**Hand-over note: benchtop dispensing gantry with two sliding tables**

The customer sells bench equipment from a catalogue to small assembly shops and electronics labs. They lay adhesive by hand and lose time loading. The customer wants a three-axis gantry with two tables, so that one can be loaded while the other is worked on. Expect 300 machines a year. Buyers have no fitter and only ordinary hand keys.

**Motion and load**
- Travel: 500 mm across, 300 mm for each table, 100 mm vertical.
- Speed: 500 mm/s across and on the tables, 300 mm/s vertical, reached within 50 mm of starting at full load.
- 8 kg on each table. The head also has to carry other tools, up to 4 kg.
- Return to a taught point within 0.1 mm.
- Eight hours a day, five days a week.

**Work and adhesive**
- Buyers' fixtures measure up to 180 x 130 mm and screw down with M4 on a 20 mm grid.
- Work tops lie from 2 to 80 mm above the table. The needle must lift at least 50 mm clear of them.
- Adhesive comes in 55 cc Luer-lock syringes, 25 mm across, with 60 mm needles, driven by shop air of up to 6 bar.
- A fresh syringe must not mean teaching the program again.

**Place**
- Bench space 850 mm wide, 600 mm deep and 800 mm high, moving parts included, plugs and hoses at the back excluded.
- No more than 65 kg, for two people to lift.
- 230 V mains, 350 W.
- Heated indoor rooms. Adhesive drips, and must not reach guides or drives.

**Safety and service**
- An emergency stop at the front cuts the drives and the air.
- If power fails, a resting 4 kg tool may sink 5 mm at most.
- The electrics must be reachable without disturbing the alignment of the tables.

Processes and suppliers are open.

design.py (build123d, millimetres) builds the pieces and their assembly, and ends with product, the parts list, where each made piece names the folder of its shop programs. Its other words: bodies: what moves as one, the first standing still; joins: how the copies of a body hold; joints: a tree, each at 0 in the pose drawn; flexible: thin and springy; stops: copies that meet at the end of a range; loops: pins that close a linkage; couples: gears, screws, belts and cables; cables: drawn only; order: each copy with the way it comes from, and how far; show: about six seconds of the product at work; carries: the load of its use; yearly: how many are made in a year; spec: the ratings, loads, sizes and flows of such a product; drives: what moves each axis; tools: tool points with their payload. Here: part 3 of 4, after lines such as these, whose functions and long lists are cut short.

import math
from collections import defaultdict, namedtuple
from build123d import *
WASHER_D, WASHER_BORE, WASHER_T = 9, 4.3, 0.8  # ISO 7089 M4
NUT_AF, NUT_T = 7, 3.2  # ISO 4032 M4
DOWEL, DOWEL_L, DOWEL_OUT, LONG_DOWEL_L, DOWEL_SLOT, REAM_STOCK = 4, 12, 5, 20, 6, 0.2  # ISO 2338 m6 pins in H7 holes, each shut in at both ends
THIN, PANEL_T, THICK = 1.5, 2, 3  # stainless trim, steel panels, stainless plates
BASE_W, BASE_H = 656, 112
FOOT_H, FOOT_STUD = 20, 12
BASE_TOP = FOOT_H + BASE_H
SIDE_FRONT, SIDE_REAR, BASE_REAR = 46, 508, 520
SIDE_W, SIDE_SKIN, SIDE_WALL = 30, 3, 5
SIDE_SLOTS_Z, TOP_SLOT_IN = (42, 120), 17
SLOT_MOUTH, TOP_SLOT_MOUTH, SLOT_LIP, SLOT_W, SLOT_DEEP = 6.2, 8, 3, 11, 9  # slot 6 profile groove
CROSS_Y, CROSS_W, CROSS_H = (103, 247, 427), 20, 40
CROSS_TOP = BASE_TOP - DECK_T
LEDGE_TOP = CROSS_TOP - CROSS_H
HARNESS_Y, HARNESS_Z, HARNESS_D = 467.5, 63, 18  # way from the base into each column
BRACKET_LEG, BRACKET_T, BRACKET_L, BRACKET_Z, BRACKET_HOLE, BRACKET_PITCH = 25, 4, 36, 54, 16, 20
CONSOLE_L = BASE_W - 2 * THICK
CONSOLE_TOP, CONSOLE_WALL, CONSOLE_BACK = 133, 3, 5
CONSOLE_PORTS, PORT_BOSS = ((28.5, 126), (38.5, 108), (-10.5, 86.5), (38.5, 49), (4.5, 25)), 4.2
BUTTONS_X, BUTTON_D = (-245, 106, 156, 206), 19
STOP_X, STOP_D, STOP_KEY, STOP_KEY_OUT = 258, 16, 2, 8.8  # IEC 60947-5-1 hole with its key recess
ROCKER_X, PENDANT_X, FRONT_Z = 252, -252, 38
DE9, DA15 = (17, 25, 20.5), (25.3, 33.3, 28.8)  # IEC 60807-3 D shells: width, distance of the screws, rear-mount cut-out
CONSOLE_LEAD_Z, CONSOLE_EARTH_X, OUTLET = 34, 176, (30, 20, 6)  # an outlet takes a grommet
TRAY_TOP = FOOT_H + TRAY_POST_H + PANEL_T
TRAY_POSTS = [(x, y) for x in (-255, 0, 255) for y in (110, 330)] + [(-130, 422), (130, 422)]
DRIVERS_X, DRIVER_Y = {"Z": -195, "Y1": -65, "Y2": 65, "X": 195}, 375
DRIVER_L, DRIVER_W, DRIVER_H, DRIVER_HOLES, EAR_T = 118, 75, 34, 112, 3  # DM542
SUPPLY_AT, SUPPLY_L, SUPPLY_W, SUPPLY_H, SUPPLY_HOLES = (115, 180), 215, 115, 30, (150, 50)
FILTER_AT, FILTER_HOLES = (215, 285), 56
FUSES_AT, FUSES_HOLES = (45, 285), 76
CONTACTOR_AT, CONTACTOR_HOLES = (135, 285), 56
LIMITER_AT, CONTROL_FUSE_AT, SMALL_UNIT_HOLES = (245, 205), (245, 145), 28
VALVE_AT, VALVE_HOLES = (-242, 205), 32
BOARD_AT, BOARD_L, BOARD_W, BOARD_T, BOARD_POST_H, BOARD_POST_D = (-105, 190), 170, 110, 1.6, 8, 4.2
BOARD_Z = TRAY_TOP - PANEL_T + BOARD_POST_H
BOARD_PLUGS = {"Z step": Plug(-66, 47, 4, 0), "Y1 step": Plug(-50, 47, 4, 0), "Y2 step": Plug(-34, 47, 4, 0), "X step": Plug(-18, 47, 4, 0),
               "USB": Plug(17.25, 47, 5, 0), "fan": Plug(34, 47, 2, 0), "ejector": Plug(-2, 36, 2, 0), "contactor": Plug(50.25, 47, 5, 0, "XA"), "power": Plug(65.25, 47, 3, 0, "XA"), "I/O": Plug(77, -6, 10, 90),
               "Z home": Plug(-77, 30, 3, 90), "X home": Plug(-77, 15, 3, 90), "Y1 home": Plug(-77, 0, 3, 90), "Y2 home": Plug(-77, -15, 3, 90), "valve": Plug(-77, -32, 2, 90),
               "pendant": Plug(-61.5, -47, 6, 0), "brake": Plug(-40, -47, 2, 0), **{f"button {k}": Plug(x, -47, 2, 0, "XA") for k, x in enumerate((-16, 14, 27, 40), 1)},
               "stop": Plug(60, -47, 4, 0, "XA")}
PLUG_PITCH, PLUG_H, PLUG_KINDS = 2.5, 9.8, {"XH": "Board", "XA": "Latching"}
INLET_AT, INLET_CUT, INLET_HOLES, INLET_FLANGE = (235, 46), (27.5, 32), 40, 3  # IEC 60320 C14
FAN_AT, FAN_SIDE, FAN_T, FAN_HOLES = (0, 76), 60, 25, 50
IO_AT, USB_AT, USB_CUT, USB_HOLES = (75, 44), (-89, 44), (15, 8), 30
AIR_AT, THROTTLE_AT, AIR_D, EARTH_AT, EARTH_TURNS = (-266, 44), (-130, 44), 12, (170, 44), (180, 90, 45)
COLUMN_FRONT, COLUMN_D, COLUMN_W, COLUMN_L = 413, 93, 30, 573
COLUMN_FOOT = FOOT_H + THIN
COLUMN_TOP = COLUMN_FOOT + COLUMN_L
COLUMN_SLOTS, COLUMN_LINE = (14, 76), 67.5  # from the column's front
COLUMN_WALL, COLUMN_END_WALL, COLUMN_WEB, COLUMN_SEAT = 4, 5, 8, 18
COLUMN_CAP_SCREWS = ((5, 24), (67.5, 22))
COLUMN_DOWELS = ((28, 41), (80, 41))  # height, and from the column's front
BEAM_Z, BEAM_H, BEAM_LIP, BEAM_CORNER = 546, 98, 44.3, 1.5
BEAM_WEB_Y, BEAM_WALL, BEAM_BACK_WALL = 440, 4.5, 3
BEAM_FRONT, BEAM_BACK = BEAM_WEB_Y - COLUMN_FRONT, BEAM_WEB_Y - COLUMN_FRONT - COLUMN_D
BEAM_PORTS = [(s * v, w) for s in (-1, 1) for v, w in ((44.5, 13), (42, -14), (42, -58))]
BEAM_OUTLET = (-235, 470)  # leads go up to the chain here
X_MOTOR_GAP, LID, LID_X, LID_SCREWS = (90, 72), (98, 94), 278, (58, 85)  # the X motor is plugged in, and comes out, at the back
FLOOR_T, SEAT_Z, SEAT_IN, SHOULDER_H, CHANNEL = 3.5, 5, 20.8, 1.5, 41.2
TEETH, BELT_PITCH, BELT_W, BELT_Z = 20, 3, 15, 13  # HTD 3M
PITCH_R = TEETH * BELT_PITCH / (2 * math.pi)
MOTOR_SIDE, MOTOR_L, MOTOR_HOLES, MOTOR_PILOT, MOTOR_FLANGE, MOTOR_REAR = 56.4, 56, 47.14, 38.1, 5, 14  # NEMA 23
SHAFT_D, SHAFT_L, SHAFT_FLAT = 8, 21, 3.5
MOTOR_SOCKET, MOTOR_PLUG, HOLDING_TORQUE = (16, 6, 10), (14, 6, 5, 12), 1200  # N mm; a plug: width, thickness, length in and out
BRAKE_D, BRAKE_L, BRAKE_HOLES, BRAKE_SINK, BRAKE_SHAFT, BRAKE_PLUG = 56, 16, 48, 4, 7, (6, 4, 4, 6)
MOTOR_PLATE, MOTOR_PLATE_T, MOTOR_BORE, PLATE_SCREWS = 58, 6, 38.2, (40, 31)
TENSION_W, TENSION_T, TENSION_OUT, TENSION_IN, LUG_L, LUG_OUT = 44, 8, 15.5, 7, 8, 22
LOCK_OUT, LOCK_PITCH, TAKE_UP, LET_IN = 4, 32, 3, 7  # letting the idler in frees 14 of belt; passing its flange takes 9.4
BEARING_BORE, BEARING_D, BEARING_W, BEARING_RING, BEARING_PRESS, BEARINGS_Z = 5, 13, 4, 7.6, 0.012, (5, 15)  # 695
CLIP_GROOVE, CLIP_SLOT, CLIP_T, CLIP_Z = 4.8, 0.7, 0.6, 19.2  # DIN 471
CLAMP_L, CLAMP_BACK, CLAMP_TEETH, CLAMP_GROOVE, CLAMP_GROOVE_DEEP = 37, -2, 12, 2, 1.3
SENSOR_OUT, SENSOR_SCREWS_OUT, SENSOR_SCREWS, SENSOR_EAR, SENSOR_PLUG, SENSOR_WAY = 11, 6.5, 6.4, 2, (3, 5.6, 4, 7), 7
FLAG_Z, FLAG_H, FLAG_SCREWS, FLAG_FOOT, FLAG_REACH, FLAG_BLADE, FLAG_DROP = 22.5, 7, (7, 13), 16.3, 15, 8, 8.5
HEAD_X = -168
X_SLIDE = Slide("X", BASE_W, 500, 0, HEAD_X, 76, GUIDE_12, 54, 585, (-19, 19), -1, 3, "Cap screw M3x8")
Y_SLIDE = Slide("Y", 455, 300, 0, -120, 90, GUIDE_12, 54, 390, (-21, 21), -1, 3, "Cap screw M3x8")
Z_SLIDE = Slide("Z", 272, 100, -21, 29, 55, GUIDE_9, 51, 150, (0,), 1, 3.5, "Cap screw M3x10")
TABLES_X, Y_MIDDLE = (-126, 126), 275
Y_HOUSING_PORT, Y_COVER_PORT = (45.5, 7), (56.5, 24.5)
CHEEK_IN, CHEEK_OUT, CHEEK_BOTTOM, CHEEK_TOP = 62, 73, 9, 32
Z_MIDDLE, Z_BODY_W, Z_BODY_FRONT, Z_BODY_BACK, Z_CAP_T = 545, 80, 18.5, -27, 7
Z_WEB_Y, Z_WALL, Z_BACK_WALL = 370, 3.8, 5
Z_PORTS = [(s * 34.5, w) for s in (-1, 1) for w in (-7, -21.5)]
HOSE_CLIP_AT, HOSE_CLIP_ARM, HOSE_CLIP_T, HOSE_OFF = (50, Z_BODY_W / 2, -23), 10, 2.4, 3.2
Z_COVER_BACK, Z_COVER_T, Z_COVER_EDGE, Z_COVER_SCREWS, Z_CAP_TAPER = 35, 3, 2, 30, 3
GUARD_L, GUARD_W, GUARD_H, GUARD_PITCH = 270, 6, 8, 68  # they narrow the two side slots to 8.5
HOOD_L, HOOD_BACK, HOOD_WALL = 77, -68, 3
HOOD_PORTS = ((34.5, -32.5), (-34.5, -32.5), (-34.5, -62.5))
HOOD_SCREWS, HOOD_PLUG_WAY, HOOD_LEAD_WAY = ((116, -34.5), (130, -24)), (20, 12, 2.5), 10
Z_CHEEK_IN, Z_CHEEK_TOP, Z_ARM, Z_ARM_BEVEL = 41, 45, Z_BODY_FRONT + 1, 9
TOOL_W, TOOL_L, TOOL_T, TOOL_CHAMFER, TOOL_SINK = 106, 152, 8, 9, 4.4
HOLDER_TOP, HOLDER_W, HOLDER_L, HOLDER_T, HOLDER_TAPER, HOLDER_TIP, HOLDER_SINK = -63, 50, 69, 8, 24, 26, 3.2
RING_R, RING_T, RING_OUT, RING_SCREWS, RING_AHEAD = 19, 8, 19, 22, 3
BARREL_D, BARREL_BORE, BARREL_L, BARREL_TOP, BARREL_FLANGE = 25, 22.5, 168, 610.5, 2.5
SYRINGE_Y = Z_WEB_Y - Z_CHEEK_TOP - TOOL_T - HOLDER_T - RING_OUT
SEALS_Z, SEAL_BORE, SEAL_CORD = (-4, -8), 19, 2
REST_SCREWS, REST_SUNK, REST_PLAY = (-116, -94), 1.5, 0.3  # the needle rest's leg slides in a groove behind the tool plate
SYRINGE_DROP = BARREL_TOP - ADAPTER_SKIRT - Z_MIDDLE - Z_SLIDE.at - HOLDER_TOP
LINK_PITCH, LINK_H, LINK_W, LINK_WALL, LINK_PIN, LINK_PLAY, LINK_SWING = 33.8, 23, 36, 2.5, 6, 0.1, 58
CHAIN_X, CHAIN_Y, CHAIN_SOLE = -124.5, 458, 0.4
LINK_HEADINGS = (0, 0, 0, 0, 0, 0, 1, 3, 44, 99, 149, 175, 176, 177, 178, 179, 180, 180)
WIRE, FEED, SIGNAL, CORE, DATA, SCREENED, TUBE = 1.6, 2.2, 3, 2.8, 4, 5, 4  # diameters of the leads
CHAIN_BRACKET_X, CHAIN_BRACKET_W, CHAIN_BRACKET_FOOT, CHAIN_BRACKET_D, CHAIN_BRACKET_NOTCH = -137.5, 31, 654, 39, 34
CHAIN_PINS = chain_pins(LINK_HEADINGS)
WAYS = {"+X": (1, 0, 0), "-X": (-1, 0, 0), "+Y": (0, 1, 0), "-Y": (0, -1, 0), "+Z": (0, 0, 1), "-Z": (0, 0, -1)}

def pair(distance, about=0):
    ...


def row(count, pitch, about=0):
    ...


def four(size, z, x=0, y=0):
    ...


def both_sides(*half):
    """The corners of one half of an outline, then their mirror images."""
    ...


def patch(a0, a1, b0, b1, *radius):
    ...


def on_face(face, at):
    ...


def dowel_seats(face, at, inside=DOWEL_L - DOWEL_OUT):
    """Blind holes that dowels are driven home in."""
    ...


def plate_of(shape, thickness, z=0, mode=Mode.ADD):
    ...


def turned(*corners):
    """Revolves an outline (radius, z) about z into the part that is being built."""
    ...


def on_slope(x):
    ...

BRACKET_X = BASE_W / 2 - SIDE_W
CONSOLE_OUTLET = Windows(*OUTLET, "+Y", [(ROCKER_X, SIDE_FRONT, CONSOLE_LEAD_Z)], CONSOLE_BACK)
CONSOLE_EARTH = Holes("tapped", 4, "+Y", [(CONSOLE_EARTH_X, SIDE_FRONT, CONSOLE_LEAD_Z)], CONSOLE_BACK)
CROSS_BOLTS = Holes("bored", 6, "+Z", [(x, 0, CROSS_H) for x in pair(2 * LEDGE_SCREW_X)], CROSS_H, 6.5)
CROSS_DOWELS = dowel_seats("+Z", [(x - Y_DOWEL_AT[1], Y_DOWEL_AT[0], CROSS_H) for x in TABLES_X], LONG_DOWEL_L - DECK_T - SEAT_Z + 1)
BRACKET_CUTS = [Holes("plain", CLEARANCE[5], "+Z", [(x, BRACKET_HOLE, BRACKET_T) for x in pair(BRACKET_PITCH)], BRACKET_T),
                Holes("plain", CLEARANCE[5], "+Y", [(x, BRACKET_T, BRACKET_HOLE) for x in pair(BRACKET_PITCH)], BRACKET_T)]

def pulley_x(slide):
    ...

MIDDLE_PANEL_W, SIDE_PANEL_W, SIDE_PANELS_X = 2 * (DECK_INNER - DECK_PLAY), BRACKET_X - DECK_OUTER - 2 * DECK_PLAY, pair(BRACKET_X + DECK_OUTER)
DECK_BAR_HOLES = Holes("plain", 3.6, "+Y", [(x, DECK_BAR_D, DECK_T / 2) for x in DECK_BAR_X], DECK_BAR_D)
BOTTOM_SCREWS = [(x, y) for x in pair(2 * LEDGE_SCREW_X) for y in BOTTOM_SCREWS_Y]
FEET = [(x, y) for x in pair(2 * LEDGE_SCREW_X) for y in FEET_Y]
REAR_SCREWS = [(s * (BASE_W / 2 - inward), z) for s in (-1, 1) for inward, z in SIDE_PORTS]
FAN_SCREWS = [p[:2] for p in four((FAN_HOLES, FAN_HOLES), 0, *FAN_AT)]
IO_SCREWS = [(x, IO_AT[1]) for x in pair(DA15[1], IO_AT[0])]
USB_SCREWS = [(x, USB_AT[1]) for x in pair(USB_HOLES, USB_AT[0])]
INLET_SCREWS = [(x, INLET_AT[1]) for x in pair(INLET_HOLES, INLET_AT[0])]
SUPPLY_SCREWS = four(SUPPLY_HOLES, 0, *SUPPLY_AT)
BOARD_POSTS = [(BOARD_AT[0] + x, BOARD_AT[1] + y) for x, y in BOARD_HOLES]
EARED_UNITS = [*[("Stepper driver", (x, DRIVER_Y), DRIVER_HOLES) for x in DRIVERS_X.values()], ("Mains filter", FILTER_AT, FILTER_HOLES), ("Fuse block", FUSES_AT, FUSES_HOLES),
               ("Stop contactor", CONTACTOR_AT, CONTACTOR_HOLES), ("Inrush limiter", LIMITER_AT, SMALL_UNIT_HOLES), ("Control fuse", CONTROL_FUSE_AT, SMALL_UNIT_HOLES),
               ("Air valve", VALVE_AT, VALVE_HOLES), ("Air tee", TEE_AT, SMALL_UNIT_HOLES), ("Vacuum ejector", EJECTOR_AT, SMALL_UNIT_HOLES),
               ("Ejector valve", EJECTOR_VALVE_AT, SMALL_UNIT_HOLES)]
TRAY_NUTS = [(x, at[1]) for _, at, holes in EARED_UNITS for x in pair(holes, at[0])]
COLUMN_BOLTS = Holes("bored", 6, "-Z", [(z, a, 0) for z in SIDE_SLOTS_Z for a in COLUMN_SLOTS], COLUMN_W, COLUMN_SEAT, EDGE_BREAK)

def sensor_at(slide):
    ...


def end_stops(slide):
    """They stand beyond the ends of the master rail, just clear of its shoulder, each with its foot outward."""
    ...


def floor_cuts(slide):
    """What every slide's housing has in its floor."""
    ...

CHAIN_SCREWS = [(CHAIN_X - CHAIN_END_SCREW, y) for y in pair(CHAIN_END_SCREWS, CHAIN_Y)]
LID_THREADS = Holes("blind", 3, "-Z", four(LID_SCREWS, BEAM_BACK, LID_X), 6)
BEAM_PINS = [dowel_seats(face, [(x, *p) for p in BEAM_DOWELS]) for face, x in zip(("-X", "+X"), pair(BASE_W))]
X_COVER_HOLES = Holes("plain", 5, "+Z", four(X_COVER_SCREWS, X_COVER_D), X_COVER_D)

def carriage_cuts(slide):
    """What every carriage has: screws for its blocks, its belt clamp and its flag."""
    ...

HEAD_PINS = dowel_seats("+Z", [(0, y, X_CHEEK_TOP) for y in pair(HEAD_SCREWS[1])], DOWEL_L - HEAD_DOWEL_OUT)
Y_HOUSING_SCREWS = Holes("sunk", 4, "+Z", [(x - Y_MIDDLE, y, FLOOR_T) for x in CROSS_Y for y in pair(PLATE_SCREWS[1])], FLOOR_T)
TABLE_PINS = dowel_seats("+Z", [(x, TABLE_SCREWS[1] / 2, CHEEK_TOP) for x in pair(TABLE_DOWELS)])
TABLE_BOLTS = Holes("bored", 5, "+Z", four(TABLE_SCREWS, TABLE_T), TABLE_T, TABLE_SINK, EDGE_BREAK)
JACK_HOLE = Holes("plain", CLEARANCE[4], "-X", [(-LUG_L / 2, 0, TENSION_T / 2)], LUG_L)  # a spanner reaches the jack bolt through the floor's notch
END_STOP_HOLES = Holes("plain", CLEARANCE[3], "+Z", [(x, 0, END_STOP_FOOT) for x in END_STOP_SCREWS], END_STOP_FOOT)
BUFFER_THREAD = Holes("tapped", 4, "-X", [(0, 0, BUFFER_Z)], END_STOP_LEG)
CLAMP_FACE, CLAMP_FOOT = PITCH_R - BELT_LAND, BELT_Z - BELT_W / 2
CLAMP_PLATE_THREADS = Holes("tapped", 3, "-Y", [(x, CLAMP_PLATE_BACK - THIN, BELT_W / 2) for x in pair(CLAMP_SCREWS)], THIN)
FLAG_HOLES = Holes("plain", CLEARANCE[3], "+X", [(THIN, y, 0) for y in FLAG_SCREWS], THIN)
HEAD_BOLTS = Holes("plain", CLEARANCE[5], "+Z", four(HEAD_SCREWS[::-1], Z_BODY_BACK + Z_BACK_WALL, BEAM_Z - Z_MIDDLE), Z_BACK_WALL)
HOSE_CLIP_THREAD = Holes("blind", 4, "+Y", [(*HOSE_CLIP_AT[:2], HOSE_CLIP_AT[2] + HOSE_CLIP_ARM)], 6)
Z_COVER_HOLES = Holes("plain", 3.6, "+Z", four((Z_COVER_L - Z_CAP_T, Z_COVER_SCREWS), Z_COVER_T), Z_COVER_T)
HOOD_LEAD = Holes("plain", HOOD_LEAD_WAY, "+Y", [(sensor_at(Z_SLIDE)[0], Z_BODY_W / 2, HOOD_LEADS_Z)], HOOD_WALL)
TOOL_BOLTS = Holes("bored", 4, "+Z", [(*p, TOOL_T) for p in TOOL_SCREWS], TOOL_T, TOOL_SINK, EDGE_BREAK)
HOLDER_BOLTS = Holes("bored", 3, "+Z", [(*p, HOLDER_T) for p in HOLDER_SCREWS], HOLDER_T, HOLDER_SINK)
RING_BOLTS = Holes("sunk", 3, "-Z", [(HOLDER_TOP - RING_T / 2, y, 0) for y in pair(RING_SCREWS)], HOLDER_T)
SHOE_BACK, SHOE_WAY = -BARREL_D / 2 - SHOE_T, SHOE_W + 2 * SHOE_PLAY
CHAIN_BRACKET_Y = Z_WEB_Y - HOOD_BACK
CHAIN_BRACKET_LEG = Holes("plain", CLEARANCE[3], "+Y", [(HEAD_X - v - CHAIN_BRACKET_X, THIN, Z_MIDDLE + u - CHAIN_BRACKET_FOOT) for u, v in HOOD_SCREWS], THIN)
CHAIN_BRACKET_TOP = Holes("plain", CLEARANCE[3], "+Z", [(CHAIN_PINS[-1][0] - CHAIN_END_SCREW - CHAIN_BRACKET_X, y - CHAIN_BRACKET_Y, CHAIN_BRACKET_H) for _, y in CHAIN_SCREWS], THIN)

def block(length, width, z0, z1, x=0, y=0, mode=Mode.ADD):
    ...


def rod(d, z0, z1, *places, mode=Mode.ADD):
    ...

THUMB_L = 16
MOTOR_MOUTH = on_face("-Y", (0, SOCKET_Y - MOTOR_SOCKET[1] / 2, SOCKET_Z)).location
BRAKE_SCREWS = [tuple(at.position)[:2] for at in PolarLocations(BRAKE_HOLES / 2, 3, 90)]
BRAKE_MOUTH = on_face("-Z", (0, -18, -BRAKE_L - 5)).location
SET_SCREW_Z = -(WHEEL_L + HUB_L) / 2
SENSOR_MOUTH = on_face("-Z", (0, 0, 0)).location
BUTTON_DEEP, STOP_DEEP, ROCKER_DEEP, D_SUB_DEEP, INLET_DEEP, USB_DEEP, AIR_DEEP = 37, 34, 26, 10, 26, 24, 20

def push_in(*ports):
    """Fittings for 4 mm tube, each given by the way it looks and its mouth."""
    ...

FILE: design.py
THROTTLE_PORTS = {"in": ("-Z", (5, 0, -34)), "out": ("-Z", (-5, 0, -34))}


def make_throttle():
    with BuildPart() as throttle:
        block(20, 14, -28, 0)
        turned((0, 0), (AIR_D / 2, 0), (AIR_D / 2, 7), (2, 7), (2, 8), (5, 8), (5, 12, 0.5), (0, 12))
        push_in(*THROTTLE_PORTS.values())
    return throttle.part


TAG_T, TAG_L = 0.8, 15


def make_earth_tag():
    with BuildPart() as tag:
        rod(8, 0, TAG_T)
        block(12, 4, 0, TAG_T, x=6)
        block(7, 4, 0, 4, x=TAG_L - 3.5)
        Hole(WASHER_BORE / 2)
    return tag.part


def make_cable_bush():
    r, neck, barb = HARNESS_D / 2, HARNESS_D / 2 - 0.05, -SIDE_WALL - 0.05
    with BuildPart() as bush:
        turned((r - 1, -SIDE_W), (r - 0.4, -SIDE_W), (neck, 1 - SIDE_W), (neck, barb - 4), (r + 0.4, barb), (neck, barb), (neck, 0), (r + 2, 0), (r + 2, 1.5), (r - 1, 1.5, 1))
        block(3, r + 3, -SIDE_W, 2, y=-(r + 3) / 2, mode=Mode.SUBTRACT)  # the slit closes to let the barb in
    return bush.part


def make_grommet(wall):
    length, width, radius = OUTLET
    rim = lambda more: patch(*pair(length + 2 * more), *pair(width + 2 * more), radius + more)
    with BuildPart() as grommet:
        plate_of(rim(0), wall, -wall)
        plate_of(rim(1.5), 1.5)
        plate_of(rim(0.6), 1.5, -wall - 1.5)
        plate_of(rim(-2), wall + 3, -wall - 1.5, Mode.SUBTRACT)
    return grommet.part


def make_lead_grommet():
    r, wall = HOOD_LEAD_WAY / 2, HOOD_WALL
    with BuildPart() as grommet:
        turned((r - 1.5, 1.5), (r + 1.5, 1.5, 1), (r + 1.5, 0), (r, 0), (r, -wall), (r + 0.6, -wall), (r + 0.6, -wall - 1.5), (r - 1.5, -wall - 1.5))
    return grommet.part


def make_hose_clip():
    with BuildPart() as clip:
        with BuildSketch(Plane.XZ):
            add(patch(0, HOSE_CLIP_ARM + 5, 0, HOSE_CLIP_T))
            with Locations((0, HOSE_OFF)):
                Circle(HOSE_OFF)
                Circle(TUBE / 2, mode=Mode.SUBTRACT)
        extrude(amount=5, both=True)
        rod(4.4, 0, HOSE_CLIP_T, (HOSE_CLIP_ARM, 0), mode=Mode.SUBTRACT)
    return clip.part


def make_board_header(ways):
    length = ways * PLUG_PITCH + 2.4
    with BuildPart() as header:
        block(length, 5.8, 0, 7)
        block(length - 1.6, 4.2, 2, 7, mode=Mode.SUBTRACT)
        for x in pair((ways - 1) * PLUG_PITCH):
            block(1.2, 1, 3, 7, x, 2.5, Mode.SUBTRACT)
    return header.part


def make_board_plug(ways):
    length = ways * PLUG_PITCH + 0.75
    with BuildPart() as plug:
        block(length, 4.15, 2, PLUG_H)
        block(length + 1.6, 4.15, PLUG_H - 1, PLUG_H)
        for x in pair((ways - 1) * PLUG_PITCH):  # keys
            block(1, 1, 3.5, PLUG_H, x, 2.4)
    return plug.part


def make_latching_header(ways):
    length = ways * PLUG_PITCH + 2.5  # JST XA
    with BuildPart() as header:
        block(length, 6.4, 0, 7.6)
        block(length - 1.8, 4.3, 2, 7.6, mode=Mode.SUBTRACT)
        block(5.4, 0.6, 3, 7.6, 0, 2.9, Mode.SUBTRACT)  # way for the latch
    return header.part


def make_latching_plug(ways):
    length = ways * PLUG_PITCH + 0.65
    with BuildPart() as plug:
        block(length, 4.25, 2, PLUG_H)
        block(length + 1.8, 4.25, PLUG_H - 1, PLUG_H)
        block(5, 3.6, PLUG_H - 1, PLUG_H, 0, 1.8)
        block(5, 0.9, 3.5, PLUG_H, 0, 3.15)  # the latch, without its barb
    return plug.part


TERMINAL_H = 18


def ears(holes, width):
    """The foot by which a unit is screwed to the tray."""
    plate_of(patch(*pair(holes + 8), *pair(width), 2), EAR_T)
    rod(5, 0, EAR_T, *both_sides((holes / 2, 0)), mode=Mode.SUBTRACT)


def terminals(count, pitch, x, y):
    """A row of screw terminals along x."""
    block(count * pitch, 10, 0, TERMINAL_H, x, y)
    rod(pitch - 2, TERMINAL_H - 1.5, TERMINAL_H, *[(a, y) for a in row(count, pitch, x)], mode=Mode.SUBTRACT)


DRIVER_PLUGS = {"step": (-30, 6), "power": (10, 2), "motor": (30, 4)}


def make_stepper_driver():
    with BuildPart() as driver:
        ears(DRIVER_HOLES, DRIVER_W)
        block(DRIVER_L - 18, DRIVER_W - 10, 0, DRIVER_H, y=5)
        for x in row(11, 8):
            block(4, 16, 8, DRIVER_H, x, DRIVER_W / 2 - 8, Mode.SUBTRACT)
        for x, count in DRIVER_PLUGS.values():
            terminals(count, 5, x, 5 - DRIVER_W / 2)
    return driver.part


def make_power_supply():
    with BuildPart() as supply:
        block(SUPPLY_L, SUPPLY_W, 0, SUPPLY_H)
        block(16, 92, TERMINAL_H, SUPPLY_H, x=SUPPLY_L / 2 - 8, mode=Mode.SUBTRACT)
        rod(7, TERMINAL_H - 1.5, TERMINAL_H, *[(SUPPLY_L / 2 - 8, y) for y in row(9, 9.5)], mode=Mode.SUBTRACT)
        for y, length in zip(row(7, 7), (30, 44, 52, 54, 52, 44, 30)):
            block(length, 4, SUPPLY_H - 2, SUPPLY_H, -50, y, Mode.SUBTRACT)
        rod(4, 0, 5, *four(SUPPLY_HOLES, 0), mode=Mode.SUBTRACT)
    return supply.part


def make_mains_filter():
    with BuildPart() as can:
        ears(FILTER_HOLES, 14)
        plate_of(patch(*pair(46), *pair(34), 3), 28)
    return can.part


def make_filter_terminals():
    with BuildPart() as strip:
        terminals(3, 10, 0, 0)
    return strip.part


CONTACTOR_POLES = dict(zip(("coil", "mirror", "spare", "second", "first"), row(5, 9)))


def make_contactor():
    with BuildPart() as contactor:
        ears(CONTACTOR_HOLES, 14)
        plate_of(patch(*pair(46), *pair(34), 0.5), 57)
        for y in pair(44):
            terminals(len(CONTACTOR_POLES), 9, 0, y)
    return contactor.part


def make_fuse_block():
    with BuildPart() as fuses:
        ears(FUSES_HOLES, 22)
        block(64, 24, 0, 14)
        for x in row(4, 16):
            block(4, 19, 14, 26, x)
        terminals(2, 12, 0, -17)
        terminals(8, 8, 0, 17)
    return fuses.part


def make_inline_unit(width, length, height):
    """A fuse or a thermistor on its base, with a terminal at each end."""
    with BuildPart() as holder:
        ears(SMALL_UNIT_HOLES, 14)
        block(14, 30, 0, 8)
        block(width, length, 8, height)
        for y in pair(40):
            terminals(1, 9, 0, y)
    return holder.part


VALVE_PORTS = {"in": ("+Y", (-5, 31, 12)), "out": ("+Y", (0, 31, 24)), "exhaust": ("+Y", (5, 31, 12))}
TEE_PORTS = {"in": ("+Y", (0, 16, 12)), "out": ("-Y", (0, -16, 12)), "branch": ("+X", (9, 0, 12))}
EJECTOR_PORTS = {"in": ("+X", (9, 0, 12)), "vacuum": ("-X", (-9, 0, 12))}
EJECTOR_VALVE_PORTS = {"in": ("+Y", (0, 21, 12)), "out": ("-X", (-9, 0, 12))}


def make_air_valve():
    with BuildPart() as valve:
        ears(VALVE_HOLES, 14)
        block(20, 30, 0, 32, y=8)
        block(22, 28, 0, 26, y=-21)  # coil
        push_in(*VALVE_PORTS.values())
    return valve.part


def make_ejector_valve():
    with BuildPart() as valve:
        ears(SMALL_UNIT_HOLES, 14)
        block(14, 36, 0, 19)
        block(14, 26, 19, 30)  # coil
        push_in(*EJECTOR_VALVE_PORTS.values())
    return valve.part


def make_air_block(ports, length):
    with BuildPart() as body:
        ears(SMALL_UNIT_HOLES, 14)
        block(14, length, 0, 19)
        push_in(*ports.values())
    return body.part


# ================================================================ where the copies lie, and the order in which they go together
PLACES, BODIES = defaultdict(list), defaultdict(list, frame=[])
JOINS, JOINTS, COUPLES, STOPS, DRIVES = [], [], [], [], []
WORLD = Location()


def frame_at(origin, x, z):
    return Plane(origin, x_dir=WAYS[x], z_dir=WAYS[z]).location


def spot(frame, *p):
    return [round(c, 3) for c in (frame * Pos(*p)).position]


def way(frame, face):
    return [round(c, 4) for c in (frame * Pos(*WAYS[face])).position - frame.position]


def put(piece, *places, body="frame"):
    """Places copies of a piece on a body, and gives their names."""
    names = [f"{piece}-{len(PLACES[piece]) + k + 1}" for k in range(len(places))]
    PLACES[piece] += places
    BODIES[body] += names
    return names


def step(names, face=None, frame=WORLD, travel=60):
    return {"put": names, "from": way(frame, face), "travel": travel} if face else {"put": names}


def fit(piece, place, face=None, body="frame", travel=60):
    """One copy, which comes from that side of its own."""
    return step(put(piece, place, body=body), face, place, travel)


def unit(pieces, place, face=None, body="frame"):
    return step([name for piece in pieces for name in put(piece, place, body=body)], face, place)


def aside(name, steps, face, frame=WORLD, travel=120):
    return [{"group": name, "steps": steps}, step(["@" + name], face, frame, travel)]


def fasten(piece, frame, face, points, body="frame"):
    return step(put(piece, *[frame * on_face(face, p).location for p in points], body=body), face, frame, 50)


def screws(piece, frame, holes, body="frame", over=0):
    """A screw in each of the holes; over is what lies between its head and their mouths."""
    return fasten(piece, frame, holes.face, [Vector(p) + Vector(WAYS[holes.face]) * (over - holes.sink) for p in holes.at], body)


def dowels(frame, seats, body="frame", length=DOWEL_L):
    return screws(f"Dowel pin {DOWEL}x{length}", frame, seats, body, -seats.depth)


def motor_case(slide, frame):
    """The Z motor's socket looks to the left, the others' toward their idlers."""
    return frame * Pos(pulley_x(slide), 0, -MOTOR_PLATE_T) * Rot(0, 0, 180 if slide is Z_SLIDE else -90)


# The set screws, and the screws of motors, brake, belt clamps, flags and end stops, go in with medium thread lock.
def motor_steps(name, slide, frame, on):
    u, rotor, kind = pulley_x(slide), f"{name} rotor", "Z motor" if slide is Z_SLIDE else "Motor"
    flange = frame * Pos(u, 0, -MOTOR_PLATE_T)
    case, turn = motor_case(slide, frame), Rot(0, 0, tooth_turn(slide, u))
    wheel = frame * Pos(u, 0, BELT_Z) * turn
    motor = put(f"{kind} flange", case, body=on) + put(f"{kind} stator", case, body=on) + put(f"{kind} rotor", flange * turn, body=rotor)
    pulley = put("Drive pulley", wheel, body=rotor)
    JOINTS.append({"name": rotor, "type": "hinge", "on": on, "moves": rotor, "at": spot(flange, 0, 0, -MOTOR_FLANGE / 2), "axis": way(frame, "+Z")})
    steps = [step(motor), step(pulley, "+Z", frame),
             fasten("Set screw M3x4", wheel, "+Y", [(0, SHAFT_FLAT + 4, SET_SCREW_Z)], rotor), fasten("Set screw M3x4", wheel, "+X", [(SHAFT_D / 2 + 4, 0, SET_SCREW_Z)], rotor),
             fit("Motor plate", flange, "+Z", on), fasten("Cap screw M5x10", flange, "-Z", four((MOTOR_HOLES, MOTOR_HOLES), -MOTOR_FLANGE), on)]
    return aside(f"{name} motor", steps, "+X", frame), motor, pulley[0]


def tooth_turn(slide, x):
    """Degrees by which a wheel at x is turned to take the belt's teeth."""
    return -math.degrees((slide.at + BELT_PITCH / 2 - x) % BELT_PITCH / PITCH_R)


def idler_steps(name, slide, frame, on):
    at, body = frame * Pos(-pulley_x(slide), 0, 0), f"{name} idler"
    carrier, pin = put("Tension block", at * Pos(0, 0, -TENSION_T), body=on), put("Idler pin", at, body=on)
    wheel = put("Idler pulley", at * Pos(0, 0, BELT_Z) * Rot(0, 0, tooth_turn(slide, -pulley_x(slide))), body=body)
    lower, upper = [put("Bearing inner ring", at * Pos(0, 0, z), body=on) + put("Bearing outer ring", at * Pos(0, 0, z), body=body) for z in BEARINGS_Z]
    spacer = fit("Bearing spacer", at * Pos(0, 0, BEARINGS_Z[0] + BEARING_W), "+Z", on)
    JOINS.extend([[*pin, *carrier, "press"], [lower[1], *wheel, "press"], [upper[1], *wheel, "press"]])
    JOINTS.append({"name": body, "type": "hinge", "on": on, "moves": body, "at": spot(at, 0, 0, BELT_Z), "axis": way(frame, "+Z")})
    steps = [step(carrier), step(pin, "+Z", at), *aside(f"{name} wheel", [step(wheel), step(lower, "-Z", at), spacer, step(upper, "+Z", at)], "+Z", at),
             fit("Circlip", at * Pos(0, 0, CLIP_Z), "+Z", on)]
    return aside(f"{name} tensioner", steps, "-X", frame), wheel[0]

# The belts are set to 35 N a run, which puts 70 N on shafts rated for 75; that carries the rated pull, and the peak is only a stall.
def slide_steps(name, slide, frame, on, moves, speed, *pins):
    """One axis in its housing: the steps that fit motor and idler, and those that fit belt, guides and carriage."""
    cuts, holes, u, guide = floor_cuts(slide), carriage_cuts(slide), pulley_x(slide), slide.guide
    car, home = frame * Pos(slide.at, 0, 0), Rot(0, 0, 90 - 90 * slide.home)
    ends = [slide.middle + e - slide.at for e in pair(slide.travel)]
    JOINTS.append({"name": name, "type": "slide", "on": on, "moves": moves, "at": spot(car, 0, 0, BELT_Z), "axis": way(frame, "+X"), "range": ends})
    motor_in, motor, pulley = motor_steps(name, slide, frame, on)
    idler_in, idler = idler_steps(name, slide, frame, on)
    lug, locks = frame * Pos(-u - LUG_OUT, 0, -TENSION_T), [(-u - LOCK_OUT, y, FLOOR_T) for y in pair(LOCK_PITCH)]
    wheels = [*motor_in, screws("Countersunk screw M4x8", frame, cuts["motor"], on), *idler_in,
              fasten("Washer M4", frame, "+Z", locks, on), fasten("Cap screw M4x10", frame * Pos(0, 0, WASHER_T), "+Z", locks, on),
              fit("Jack lug", lug, "-X", on), screws("Countersunk screw M4x8", frame, cuts["lug"], on)]

    belt, grip = put(f"{slide.letter} belt", frame * Pos(0, 0, BELT_Z), body=on), car * Pos(0, 0, CLAMP_FOOT)
    first = len(BODIES[moves])
    clamp = put("Belt clamp", grip, body=moves)
    clamped = [step(clamp), {"put": belt, "in_place": "wound"}, fit("Clamp plate", grip, "+Z", moves),
               fasten("Set screw M3x4", grip, "-Y", [(x, CLAMP_BACK - 4, z) for x, _, z in CLAMP_PLATE_THREADS.at], moves)]
    # The belt is clamped on the bench, hung on the pulley, and dropped over the idler while that is let in.
    rest = [*aside(f"{name} belt", clamped, "+Z", frame), screws("Hexagon bolt M4x16", lug, JACK_HOLE, on)]

    def rail_screws(side):
        """What rides on the rails is run off the last holes."""
        mine, reach = [p for p in cuts["rails"].at if p[1] * side > 0], slide.carriage / 2 + FLAG_REACH + 3
        steps = [screws("Cap screw M3x8", frame, cuts["rails"]._replace(at=[p for p in mine if (abs(p[0] - slide.at) < reach) == covered]), on, guide.height - guide.sink)
                 for covered in (False, True)]
        steps[-1]["aside"] = {rider: [-2 * slide.home * reach * c for c in way(frame, "+X")] for rider in BODIES[moves][first:]}
        return steps

    for y in pair(slide.gauge):
        blocks = put(f"{slide.letter} guide block", *[car * Pos(x, y, SEAT_Z) for x in slide.blocks], body=moves)
        rest.append(step(put(f"{slide.letter} rail", frame * Pos(slide.middle, y, SEAT_Z), body=on) + blocks, "+Z", frame))
    rest += rail_screws(-slide.home)
    buffers = []
    for k, at in enumerate((frame * place for place in end_stops(slide)), 1):
        buffers.append(unit(("Buffer stud", "Buffer"), at * on_face("-X", BUFFER_THREAD.at[0]).location, "+Z", on))
        rest += [*aside(f"{name} stop {k}", [fit("End stop", at, body=on), buffers[-1]], "+Z", frame), screws("Cap screw M3x12", at, END_STOP_HOLES, on)]
    carriage, flag = put(f"{slide.letter} carriage", car, body=moves), car * home * Pos(slide.carriage / 2, slide.gauge / 2, FLAG_Z)
    fitted = [step(carriage), *[dowels(car, seats, moves) for seats in pins], fit("Home flag", flag, "+X", moves), screws("Button screw M3x6", flag, FLAG_HOLES, moves)]
    sensor = frame * Pos(*sensor_at(slide)) * home
    rest += [step(put("Home sensor", sensor, body=on) + put("Sensor plug", sensor * SENSOR_MOUTH, body=on), "+Z", frame), screws("Button screw M3x6", frame, cuts["sensor"], on, SENSOR_EAR),
             *aside(f"{name} carriage", fitted, "+Z", frame), screws(slide.block_screw, car, holes["blocks"], moves), screws("Countersunk screw M3x10", car, holes["clamp"], moves)]
    rest += rail_screws(slide.home)  # the carriage, run from end to end, has set the second rail parallel

    STOPS.extend({"joint": name, "at": end, "between": [*carriage, buffer["put"][1]]} for end, buffer in zip(ends, buffers))
    COUPLES.extend([{"follows": f"{name} rotor", "drive": name, "ratio": -360 / (TEETH * BELT_PITCH), "between": [pulley, *clamp], "belt": belt[0]},
                    {"follows": f"{name} idler", "drive": f"{name} rotor", "ratio": 1, "between": [idler, pulley], "belt": belt[0]}])
    DRIVES.append({"joint": name, "by": motor[1:], "rated": round(HOLDING_TORQUE / 2 / PITCH_R), "peak": int(HOLDING_TORQUE / PITCH_R), "speed": speed, "brake": slide is Z_SLIDE})
    return wheels, rest


def console_steps():
    steps = [fit("Console", WORLD)]
    for x, pieces, nut in [*[(x, ("Button body", "Button cap"), "Button nut") for x in BUTTONS_X], (STOP_X, ("Emergency stop body", "Emergency stop head"), "Emergency stop nut")]:
        steps += [unit(pieces, on_slope(x), "+Z"), fit(nut, on_slope(x) * Pos(0, 0, -CONSOLE_WALL - 3), "-Z", travel=90)]
    steps += [unit(("Mains switch housing", "Mains switch rocker"), on_face("-Y", (ROCKER_X, 0, FRONT_Z)).location, "+Z"),
              fit("Pendant socket", on_face("-Y", (PENDANT_X, CONSOLE_WALL, FRONT_Z)).location, "-Z"),
              fasten("Jack post", WORLD, "-Y", [(x, 0, FRONT_Z) for x in pair(DE9[1], PENDANT_X)])]
    steps += [fasten("Console grommet", WORLD, "+Y", CONSOLE_OUTLET.at), fit("Earth tag", frame_at(CONSOLE_EARTH.at[0], "+Z", "+Y"), "+Z"),
              screws("Button screw M4x6", WORLD, CONSOLE_EARTH, over=TAG_T)]
    JOINS.append(["Mains switch housing-1", "Console-1", "snap"])
    for face, x, outer in (("-X", -BASE_W / 2, -BASE_W / 2), ("+X", CONSOLE_L / 2, BASE_W / 2)):
        steps += [step(put("Console cap", frame_at((x, 0, 0), "+Y", "+X")), face), fasten("Button screw M4x10", WORLD, face, [(outer, *p) for p in CONSOLE_PORTS])]
    return aside("console", steps, "-Y")


def base_steps():
    members = [Pos(0, y, LEDGE_TOP) for y in CROSS_Y]
    steps = [fit("Right side", frame_at((BASE_W / 2, 0, 0), "+Y", "+Z")), step(put("Cross member", *members), "+Z"),
             fit("Left side", frame_at((-BASE_W / 2, 0, 0), "-Y", "+Z"), "-Y"), *[screws("Cap screw M6x40", at, CROSS_BOLTS) for at in members]]
    for side, face, along in ((-1, "-X", "+Z"), (1, "+X", "-Z")):
        corner = frame_at((side * BRACKET_X, SIDE_FRONT, BRACKET_Z), along, "+Y")
        nuts = [on_face(face, (side * (BASE_W / 2 - SLOT_LIP), COLUMN_FRONT + a, z)).location for a in COLUMN_SLOTS for z in SIDE_SLOTS_Z]
        steps += [fit("Corner bracket", corner, "-Z"), screws("Cap screw M5x10", corner, BRACKET_CUTS[1]),
                  step(put("Slot nut", *nuts[:2]), "+Y", travel=110), step(put("Slot nut", *nuts[2:]), "+Y"),
                  fit("Cable bush", Plane((side * BRACKET_X, HARNESS_Y, HARNESS_Z), x_dir=(0, side, 0), z_dir=(-side, 0, 0)).location, "+Z")]
        JOINS.append([*steps[-1]["put"], "Left side-1" if side < 0 else "Right side-1", "snap"])
        steps.append(dowels(WORLD, dowel_seats(face, [(side * BASE_W / 2, COLUMN_FRONT + a, z) for z, a in COLUMN_DOWELS])))
    return [*steps, *console_steps(), *[screws("Cap screw M5x10", at, BRACKET_CUTS[0]) for at in PLACES["Corner bracket"]],
            *[dowels(at, CROSS_DOWELS, length=LONG_DOWEL_L) for at in members[::2]]]


def deck_steps():
    panels = put("Middle deck panel", Pos(0, 0, CROSS_TOP)) + put("Side deck panel", *[Pos(x, 0, CROSS_TOP) for x in SIDE_PANELS_X])
    bar = Pos(0, SIDE_REAR, CROSS_TOP)
    return [step(panels, "+Y", travel=SIDE_REAR), fit("Deck bar", bar, "+Y"), screws("Button screw M3x20", bar, DECK_BAR_HOLES)]


def table_steps(name, x, body):
    frame = frame_at((x, Y_MIDDLE, BASE_TOP), "+Y", "+Z")
    housing = fit("Y housing", frame)
    wheels, rest = slide_steps(name, Y_SLIDE, frame, "frame", body, 500, TABLE_PINS)
    steps = [fit("Deck strip", Pos(x, 0, CROSS_TOP), "+Z"), *aside(f"{name} unit", [housing, *wheels, *rest], "+Z"), screws("Countersunk screw M4x20", frame, Y_HOUSING_SCREWS),
             {"put": put("Motor plug", motor_case(Y_SLIDE, frame) * MOTOR_MOUTH), "path": [[0, -40, 0], [-x, 0, 0], [0, 0, 700]]}]
    plates = [frame * Rot(0, 0, turn) * on_face("+X", (Y_SLIDE.length / 2, 0, 0)).location for turn in (180, 0)]
    for at in plates:
        steps += [fit("Y end plate", at, "+Y"), fasten("Button screw M4x10", at, "+Z", [(*p, THIN) for p in both_sides(Y_HOUSING_PORT)])]
    top = frame * Pos(Y_SLIDE.at, 0, CHEEK_TOP)
    return [*steps, fit("Y cover", frame, "+Z"), *[fasten("Button screw M3x8", at, "+Z", [(*p, THIN) for p in both_sides(Y_COVER_PORT)]) for at in plates],
            fit("Table", top, "+Z", body), screws("Cap screw M5x12", top, TABLE_BOLTS, body)]


X_FRAME = frame_at((0, BEAM_WEB_Y, BEAM_Z), "+X", "-Y")
Z_FRAME = frame_at((HEAD_X, Z_WEB_Y, Z_MIDDLE), "+Z", "-Y")
Z_CAR = Z_FRAME * Pos(Z_SLIDE.at, 0, 0)


def bridge_steps():
    beam = fit("Beam", X_FRAME)
    wheels, rest = slide_steps("X", X_SLIDE, X_FRAME, "frame", "head", 500, HEAD_PINS)
    axis = [beam, *[dowels(X_FRAME, holes) for holes in BEAM_PINS], fit("Outlet grommet", Pos(*BEAM_OUTLET, BEAM_Z + BEAM_H / 2), "+Z"), *wheels, *rest]
    steps = []
    for piece, side, face, along, inward in (("Left column", -1, "-X", "-Z", "+X"), ("Right column", 1, "+X", "+Z", "-X")):
        x = side * (BASE_W / 2 + COLUMN_W)
        parts = [fit(piece, frame_at((x, COLUMN_FRONT, 0), along, inward))]
        for end, z in (("-Z", COLUMN_FOOT - THIN / 2), ("+Z", COLUMN_TOP + THIN / 2)):
            parts += [step(put("Column cap", frame_at((x, COLUMN_FRONT, z), "+Y", along) * Pos(0, 0, -THIN / 2)), end),
                      fasten("Button screw M3x6", WORLD, end, [(x - side * d, COLUMN_FRONT + a, z + WAYS[end][2] * THIN / 2) for a, d in COLUMN_CAP_SCREWS])]
        steps += [*aside(piece.lower(), parts, face), fasten("Cap screw M6x20", WORLD, face, [(x - side * COLUMN_SEAT, COLUMN_FRONT + a, z) for z, a, _ in COLUMN_BOLTS.at])]
        if side < 0:  # the beam's dowels go into the left column, and the right one closes the bridge
            steps += aside("X unit", axis, "+X")
        steps.append(fasten("Button screw M4x40", X_FRAME, face, [(x, *p) for p in BEAM_PORTS]))
    cover = X_FRAME * Pos(0, 0, BEAM_FRONT)
    return [*steps, fit("X cover", cover, "+Z"), screws("Button screw M4x16", cover, X_COVER_HOLES), fit("Motor plug", motor_case(X_SLIDE, X_FRAME) * MOTOR_MOUTH, "+Z", travel=10),
            fit("X motor lid", X_FRAME * Pos(LID_X, 0, BEAM_BACK - THIN), "-Z"), screws("Button screw M3x6", X_FRAME, LID_THREADS, over=THIN)]


def head_steps():
    housing = fit("Z body", Z_FRAME, body="head")
    wheels, rest = slide_steps("Z", Z_SLIDE, Z_FRAME, "head", "tool slide", 300)
    steps = [*aside("Z unit", [housing, *wheels], "-Y"), screws("Cap screw M5x12", Z_FRAME, HEAD_BOLTS, "head"), *rest]
    motor = motor_case(Z_SLIDE, Z_FRAME)
    brake = motor * Pos(0, 0, -MOTOR_L)
    top, bottom = Z_FRAME * frame_at((Z_SLIDE.length / 2, 0, 0), "+Y", "+X"), Z_FRAME * frame_at((-Z_SLIDE.length / 2, 0, 0), "-Y", "-X")
    cap_screws = lambda at, ports: fasten("Countersunk screw M4x16", at, "+Z", [(*p, Z_CAP_T) for p in ports], "head")
    bracket, cover = Pos(CHAIN_BRACKET_X, CHAIN_BRACKET_Y, CHAIN_BRACKET_FOOT), Z_FRAME * Pos(0, 0, Z_COVER_BACK)
    hood = [fit("Z motor housing", Z_FRAME, body="head"), screws("Lead grommet", Z_FRAME, HOOD_LEAD, "head"), fit("Z top cap", top, "+Z", "head"), cap_screws(top, HOOD_PORTS)]
    front, guards = put("Z cover", cover, body="head"), put("Slot guard", *[cover * Pos(0, y, -GUARD_H / 2) for y in pair(GUARD_PITCH)], body="head")
    JOINS.extend([guard, *front, "glue"] for guard in guards)
    return [*steps, fit("Z bottom cap", bottom, "+Z", "head"), cap_screws(bottom, Z_PORTS), {"group": "Z hood", "steps": hood},
            {"put": ["@Z hood"], "path": [[0, BRAKE_SHAFT, 0], [0, 0, 120]]}, cap_screws(top, Z_PORTS), fit("Z motor plug", motor * MOTOR_MOUTH, "+Z", "head"),
            step(put("Brake body", brake, body="head") + put("Brake disc", PLACES["Z motor rotor"][0] * Pos(0, 0, -MOTOR_L), body="Z rotor"), "+Y"),
            fasten("Cap screw M3x16", brake, "-Z", [(*p, BRAKE_SINK - BRAKE_L) for p in BRAKE_SCREWS], "head"), fit("Brake plug", brake * BRAKE_MOUTH, "+Z", "head"),
            *aside("Z front", [step(front), step(guards, "-Z", cover)], "+Z", cover), screws("Black button screw M3x8", cover, Z_COVER_HOLES, "head"),
            fit("Hose clip", Z_FRAME * frame_at(HOSE_CLIP_AT, "+Z", "+Y"), "+Z", "head"), screws("Washer M4", Z_FRAME, HOSE_CLIP_THREAD, "head", HOSE_CLIP_T),
            screws("Button screw M4x8", Z_FRAME, HOSE_CLIP_THREAD, "head", HOSE_CLIP_T + WASHER_T),
            fit("Chain bracket", bracket, "+Y", "head"), screws("Button screw M3x6", bracket, CHAIN_BRACKET_LEG, "head")]


LINKS = len(LINK_HEADINGS)
LINK_BODIES = [*(f"chain link {k + 1}" for k in range(LINKS)), "head"]
LINK_PLACES = [Pos(x, CHAIN_Y, z) * Rot(0, -turn, 0) for (x, z), turn in zip(CHAIN_PINS, LINK_HEADINGS)]


def link_bends(headings):
    return [b - a for a, b in zip(headings, [*headings[1:], 180])]


def chain_steps():
    fixed, moving = [Pos(x, CHAIN_Y, z) for x, z in (CHAIN_PINS[0], CHAIN_PINS[-1])]
    names = put("Chain moving end", moving, body="head")
    for k in reversed(range(LINKS)):
        bend, (x, z) = link_bends(LINK_HEADINGS)[k], CHAIN_PINS[k + 1]
        names += put("Chain link", LINK_PLACES[k], body=LINK_BODIES[k])
        JOINTS.append({"name": f"chain pin {k + 1}", "type": "hinge", "on": LINK_BODIES[k + 1], "moves": LINK_BODIES[k], "at": [x, CHAIN_Y, z], "axis": [0, 1, 0],
                       "range": [-5 - bend, LINK_SWING - bend], "limp": True})
    return [*[{"put": [name], "in_place": "opened"} for name in names + put("Chain fixed end", fixed)],  # the chain comes snapped together
            fasten("Button screw M3x6", WORLD, "+Z", [(*p, BEAM_Z + BEAM_H / 2 + 2) for p in CHAIN_SCREWS]),
            screws("Button screw M3x8", PLACES["Chain bracket"][0], CHAIN_BRACKET_TOP, "head")]


def tool_steps():
    plate, holder, body = Z_CAR * Pos(0, 0, Z_CHEEK_TOP), Z_CAR * Pos(0, 0, Z_CHEEK_TOP + TOOL_T), "tool slide"
    ring, top = Pos(HEAD_X, SYRINGE_Y, Z_MIDDLE + Z_SLIDE.at + HOLDER_TOP - RING_T), Pos(HEAD_X, SYRINGE_Y, BARREL_TOP)
    syringe = [*unit(("Syringe barrel", "Syringe adapter"), top, body="syringe")["put"], *put("Adapter seal", *[top * Pos(0, 0, z) for z in SEALS_Z], body="syringe"),
               *put("Syringe piston", top * Pos(0, 0, -15), body="syringe"), *put("Needle", top * Pos(0, 0, -BARREL_L), body="syringe")]
    behind = [(x, 0, REST_SUNK - THICK) for x in REST_SCREWS]
    rest = [fit("Tool plate", plate, body=body), fit("Needle rest", plate, "-Z", "needle rest"), fasten("Washer M4", plate, "-Z", behind, body),
            fasten("Button screw M4x10", plate * Pos(0, 0, -WASHER_T), "-Z", behind, body)]
    lower, upper = rest[-1]["put"]
    lift = {"type": "slide", "on": body, "axis": [0, 0, 1], "range": [-SYRINGE_DROP, 0]}
    JOINTS.extend([{"name": "rest height", **lift, "moves": "needle rest", "at": spot(plate, *behind[0]), "holds_by": [rest[-2]["put"][0], "Needle rest-1"]},
                   {"name": "syringe height", **lift, "moves": "syringe", "at": spot(ring, 0, 0, RING_T / 2), "after": {"rest height": -SYRINGE_DROP},
                    "comes_out": True, "holds_by": ["Clamp shoe-1", "Syringe barrel-1"]}])  # the barrel turns too, once the thumb screw is slackened
    STOPS.extend([{"joint": "syringe height", "at": -SYRINGE_DROP, "between": ["Syringe adapter-1", "Holder ring-1"]},
                  *[{"joint": "rest height", "at": end, "between": ["Needle rest-1", screw]} for end, screw in ((-SYRINGE_DROP, upper), (0, lower))]])
    clamp = [fit("Holder plate", holder, body=body), fit("Holder ring", ring, "-Y", body), screws("Countersunk screw M3x14", holder, RING_BOLTS, body),
             {"put": put("Clamp shoe", ring, body=body), "path": [[0, BARREL_D / 2, 0], [0, 0, 30]]}]
    return [*aside("tool plate", rest, "-Y"), screws("Cap screw M4x10", plate, TOOL_BOLTS, body), *aside("holder", clamp, "-Y"),
            screws("Cap screw M3x10", holder, HOLDER_BOLTS, body), step(syringe, "+Z", travel=160),
            fasten("Thumb screw", ring, "-Y", [(0, SHOE_BACK - THUMB_L, RING_T / 2)], body)]


def on_rear(place, out=0):
    """On the rear panel's inner face, z pointing outward."""
    return frame_at((place[0], SIDE_REAR + out, place[1]), "-X", "+Y")


def rear_steps():
    outside = lambda piece, places, over=0: fasten(piece, WORLD, "+Y", [(x, SIDE_REAR + PANEL_T + over, z) for x, z in places])
    inside = lambda place, depth=0: on_face("-Y", (place[0], SIDE_REAR - depth, place[1])).location
    steps = [fit("Rear panel", Pos(0, SIDE_REAR, 0)), fit("Mains inlet", on_rear(INLET_AT, PANEL_T), "+Z"),
             step(put("Lock nut M3", *map(inside, INLET_SCREWS)), "-Y"), outside("Countersunk screw M3x10", INLET_SCREWS, INLET_FLANGE),
             fit("Suck-back throttle", on_rear(THROTTLE_AT), "-Z"), fit("Throttle nut", on_rear(THROTTLE_AT, PANEL_T), "+Z"),
             fit("IO socket", on_rear(IO_AT), "-Z"), outside("Jack post", IO_SCREWS), fit("USB socket", on_rear(USB_AT), "-Z"), outside("Button screw M3x8", USB_SCREWS),
             fit("Air bulkhead", on_rear(AIR_AT, PANEL_T), "+Z"), fit("Air bulkhead nut", inside(AIR_AT), "+Z"),
             outside("Button screw M4x16", [EARTH_AT]), fit("Earth tag", inside(EARTH_AT), "+Z"), fit("Nut M4", inside(EARTH_AT, TAG_T), "+Z"),
             *[fit("Earth tag", inside(EARTH_AT, NUT_T + k * TAG_T) * Rot(0, 0, turn), "+Z") for k, turn in enumerate(EARTH_TURNS, 1)],
             fit("Lock nut M4", inside(EARTH_AT, NUT_T + (len(EARTH_TURNS) + 1) * TAG_T), "+Z"),
             unit(("Fan frame", "Fan rotor"), inside(FAN_AT), "+Z"),
             *[step(put("Lock nut M4", *[inside(p, 4) for p in places]), face, travel=20) for face, places in (("-Z", FAN_SCREWS[::2]), ("+Z", FAN_SCREWS[1::2]))],
             outside("Button screw M4x12", FAN_SCREWS)]
    return [*aside("rear panel", steps, "+Y"), outside("Button screw M4x10", REAR_SCREWS)]


def tray_steps():
    low = TRAY_TOP - PANEL_T
    board_posts, tray_posts = put("Board standoff", *[Pos(*p, low) for p in BOARD_POSTS]), put("Tray standoff", *[Pos(*p, FOOT_H) for p in TRAY_POSTS])
    nuts = fasten("Clinch nut M4", Pos(0, 0, low), "-Z", TRAY_NUTS)
    JOINS.extend([*[[name, "Tray-1", "press"] for name in board_posts + nuts["put"]], *[[name, "Bottom panel-1", "press"] for name in tray_posts]])
    units = [fit(piece, Pos(*at, TRAY_TOP), "+Z") for piece, at, _ in EARED_UNITS]
    units[len(DRIVERS_X)]["put"] += put("Filter terminals", *[Pos(FILTER_AT[0], y, TRAY_TOP) for y in pair(44, FILTER_AT[1])])
    board = [fit("Controller board", Pos(*BOARD_AT, BOARD_Z))]
    for p in BOARD_PLUGS.values():
        board.append(unit([f"{PLUG_KINDS[p.series]} {half} {p.ways}" for half in ("header", "plug")], Pos(*BOARD_AT, BOARD_Z) * Pos(p.x, p.y, BOARD_T) * Rot(0, 0, p.turn), "+Z"))
        JOINS.append([board[-1]["put"][0], "Controller board-1", "solder"])
    tray = [fit("Tray", Pos(0, 0, low)), step(board_posts, "-Z"), nuts, fit("Power supply", Pos(*SUPPLY_AT, TRAY_TOP), "+Z"), fasten("Button screw M4x6", Pos(0, 0, low), "-Z", SUPPLY_SCREWS),
            *units, fasten("Button screw M4x8", Pos(0, 0, TRAY_TOP + EAR_T), "+Z", TRAY_NUTS),
            *aside("controller", board, "+Z"), fasten("Button screw M3x6", WORLD, "+Z", [(*p, BOARD_Z + BOARD_T) for p in BOARD_POSTS])]
    bottom = [fit("Bottom panel", Pos(0, 0, FOOT_H)), step(tray_posts, "-Z"), *aside("tray", tray, "+Z"), fasten("Button screw M4x10", WORLD, "+Z", [(*p, TRAY_TOP) for p in TRAY_POSTS])]
    return [*aside("bottom", bottom, "-Z"), fasten("Button screw M4x10", WORLD, "-Z", [(*p, FOOT_H) for p in BOTTOM_SCREWS]),
            *[unit(("Foot stud", "Foot"), on_face("-Z", (*p, FOOT_H)).location, "+Z") for p in FEET]]


# The leads, made up with their plugs, are drawn through each column and the beam as these go on.
# The bay is wired from above, while it is still open; the table slides and the deck close it last.
ORDER = [*base_steps(), *rear_steps(), *tray_steps(), *bridge_steps(), *head_steps(), *chain_steps(),
         *table_steps("Y1", TABLES_X[0], "left table"), *table_steps("Y2", TABLES_X[1], "right table"), *deck_steps(), *tool_steps()]

# ================================================================ cables and air tubes
# Each runs by itself from terminal to terminal; ferrules, push-on tags and the ties that gather them into looms are left out
BEND = 3.6  # diameters of radius
TERMINAL_Z = TRAY_TOP + TERMINAL_H


def laid(d, corners, body="frame"):
    """Points and directions along a run of straight lengths whose corners are rounded."""
    corners = [Vector(c) for c in corners]
    ways = [(b - a).normalized() for a, b in zip(corners, corners[1:])]
    points = [(corners[0], ways[0])]
    for corner, before, after in zip(corners[1:], ways, ways[1:]):
        cut = BEND * d * math.tan(math.radians(before.get_angle(after)) / 2)
        points += [(corner - before * cut, before), (corner + after * cut, after)]
    points.append((corners[-1], ways[-1]))
    kept = [points[0], *[p for p, q in zip(points[1:], points[2:]) if min((p[0] - q[0]).length, (p[0] - corners[0]).length) > 1], points[-1]]
    return [[body, [round(c, 2) for c in p], [round(c, 3) for c in w]] for p, w in kept]


def cable(d, colour, *corners, then=()):
    return {"d": d, "finish": f"{colour} plastic", "through": [*laid(d, corners), *then]}


def arch(start, z, *corners):
    """Up from a terminal to the level z, and along it through corners (x, y)."""
    return [start, *[(*c[:2], z) for c in (start, *corners)]]


def hop(start, z, *corners):
    """The same, and down onto the terminal that comes last."""
    return [*arch(start, z, *corners), corners[-1]]


def plug(name, pin=None):
    """The top of a plug on the board: its middle, or that way of it."""
    x, y, ways, turn, _ = BOARD_PLUGS[name]
    along = 0 if pin is None else row(ways, PLUG_PITCH)[pin]
    return (BOARD_AT[0] + x + along * (not turn), BOARD_AT[1] + y + along * bool(turn), BOARD_Z + BOARD_T + PLUG_H)


def driver(axis, terminal, along=0):
    return (DRIVERS_X[axis] + DRIVER_PLUGS[terminal][0] + along, DRIVER_Y + 5 - DRIVER_W / 2, TERMINAL_Z)


def pole(at, x, y):
    return (at[0] + x, at[1] + y, TERMINAL_Z)


def on_copy(piece, number, *point):
    return tuple(spot(PLACES[piece][number - 1], *point))


def contact(name, side):
    """A terminal of the contactor, at its front (-1) or rear (1)."""
    return pole(CONTACTOR_AT, CONTACTOR_POLES[name], 22 * side)


def plug_end(piece, number, size):
    return on_copy(piece, number, 0, 0, size[-1])


def mouths(piece, ports):
    return [on_copy(piece, 1, *at) for _, at in ports.values()]

def mains_and_power():
    board_plus, _, plus, board_minus, _, minus, earth, neutral, live = [pole(SUPPLY_AT, SUPPLY_L / 2 - 8, y) for y in row(9, 9.5)]
    wires = []
    for colour, side, tab, z, load in (("brown", 1, 4, 66, live), ("blue", -1, -4, 70, neutral)):
        pin, line, out = on_copy("Mains inlet", 1, -7 * side, 3, -INLET_DEEP), pole(FILTER_AT, 5 + 5 * side, 22), pole(FILTER_AT, 10 * side, -22)
        feed, back = [on_copy("Mains switch housing", 1, x, tab, -ROCKER_DEEP) for x in (5, -5)]
        low, lane = CONSOLE_LEAD_Z + 3.5 + 2 * side, 270 - 2 * side
        wires += [cable(CORE, colour, pin, (pin[0], 440 + 3 * side, pin[2]), (280, 440 + 3 * side, low), (280, 90, low), (feed[0], 60, low), (*feed[:2], low)),
                  cable(CORE, colour, (*back[:2], low), (back[0], 64, low), (lane, 94, low), (lane, 240, low), (lane, 280, z), (lane, line[1], z), (*line[:2], z), line),
                  cable(CORE, colour, *hop(out, z, load))]
    pin = on_copy("Mains inlet", 1, 0, 7, -INLET_DEEP)
    console, incoming, to_filter, to_supply, to_console = [on_copy("Earth tag", k + 1, TAG_L, 0, 2) for k in range(5)]
    above = on_copy("Earth tag", 5, 40, 0, 2)
    (cold, limited), (unfused, fused) = [[pole(at, 0, y) for y in pair(40)] for at in (LIMITER_AT, CONTROL_FUSE_AT)]
    bus_minus, bus_plus = [pole(FUSES_AT, x, -17) for x in pair(12)]
    wires += [cable(CORE, "green", pin, (pin[0], 465, pin[2]), (205, 465, pin[2]), (205, *incoming[1:]), incoming),
              cable(CORE, "green", *arch(pole(FILTER_AT, -10, 22), 76, (185, 330), (185, 418)), (185, 450, to_filter[2]), (135, 450, to_filter[2]), (135, *to_filter[1:]), to_filter),
              cable(CORE, "green", *hop(earth, 76, (to_supply[0], earth[1]), to_supply)),
              cable(CORE, "green", *arch(console, above[2], (console[0], 455), (above[0], 480)), above, to_console),
              cable(CORE, "red", *hop(plus, 66, cold)), cable(CORE, "red", *hop(limited, 80, contact("first", -1))),
              cable(CORE, "red", *hop(contact("first", 1), 95, contact("second", -1))), cable(CORE, "red", *hop(contact("second", 1), 62, (105, 320), bus_plus)),
              cable(CORE, "black", *hop(minus, 66, (bus_minus[0], minus[1]), bus_minus)), cable(CORE, "red", *hop(board_plus, 66, unfused))]
    for pin, (colour, start) in enumerate((("red", fused), ("black", board_minus))):
        wires.append(cable(WIRE, colour, *hop(start, 78, (plug("power", pin)[0], start[1]), plug("power", pin))))
        for k, (axis, x) in enumerate(zip(DRIVERS_X, row(4, 16))):
            wires.append(cable(FEED, colour, *hop(pole(FUSES_AT, pair(8, x)[pin], 17), 82 + 5 * k + 2.5 * pin, driver(axis, "power", pair(5)[pin]))))
    return wires
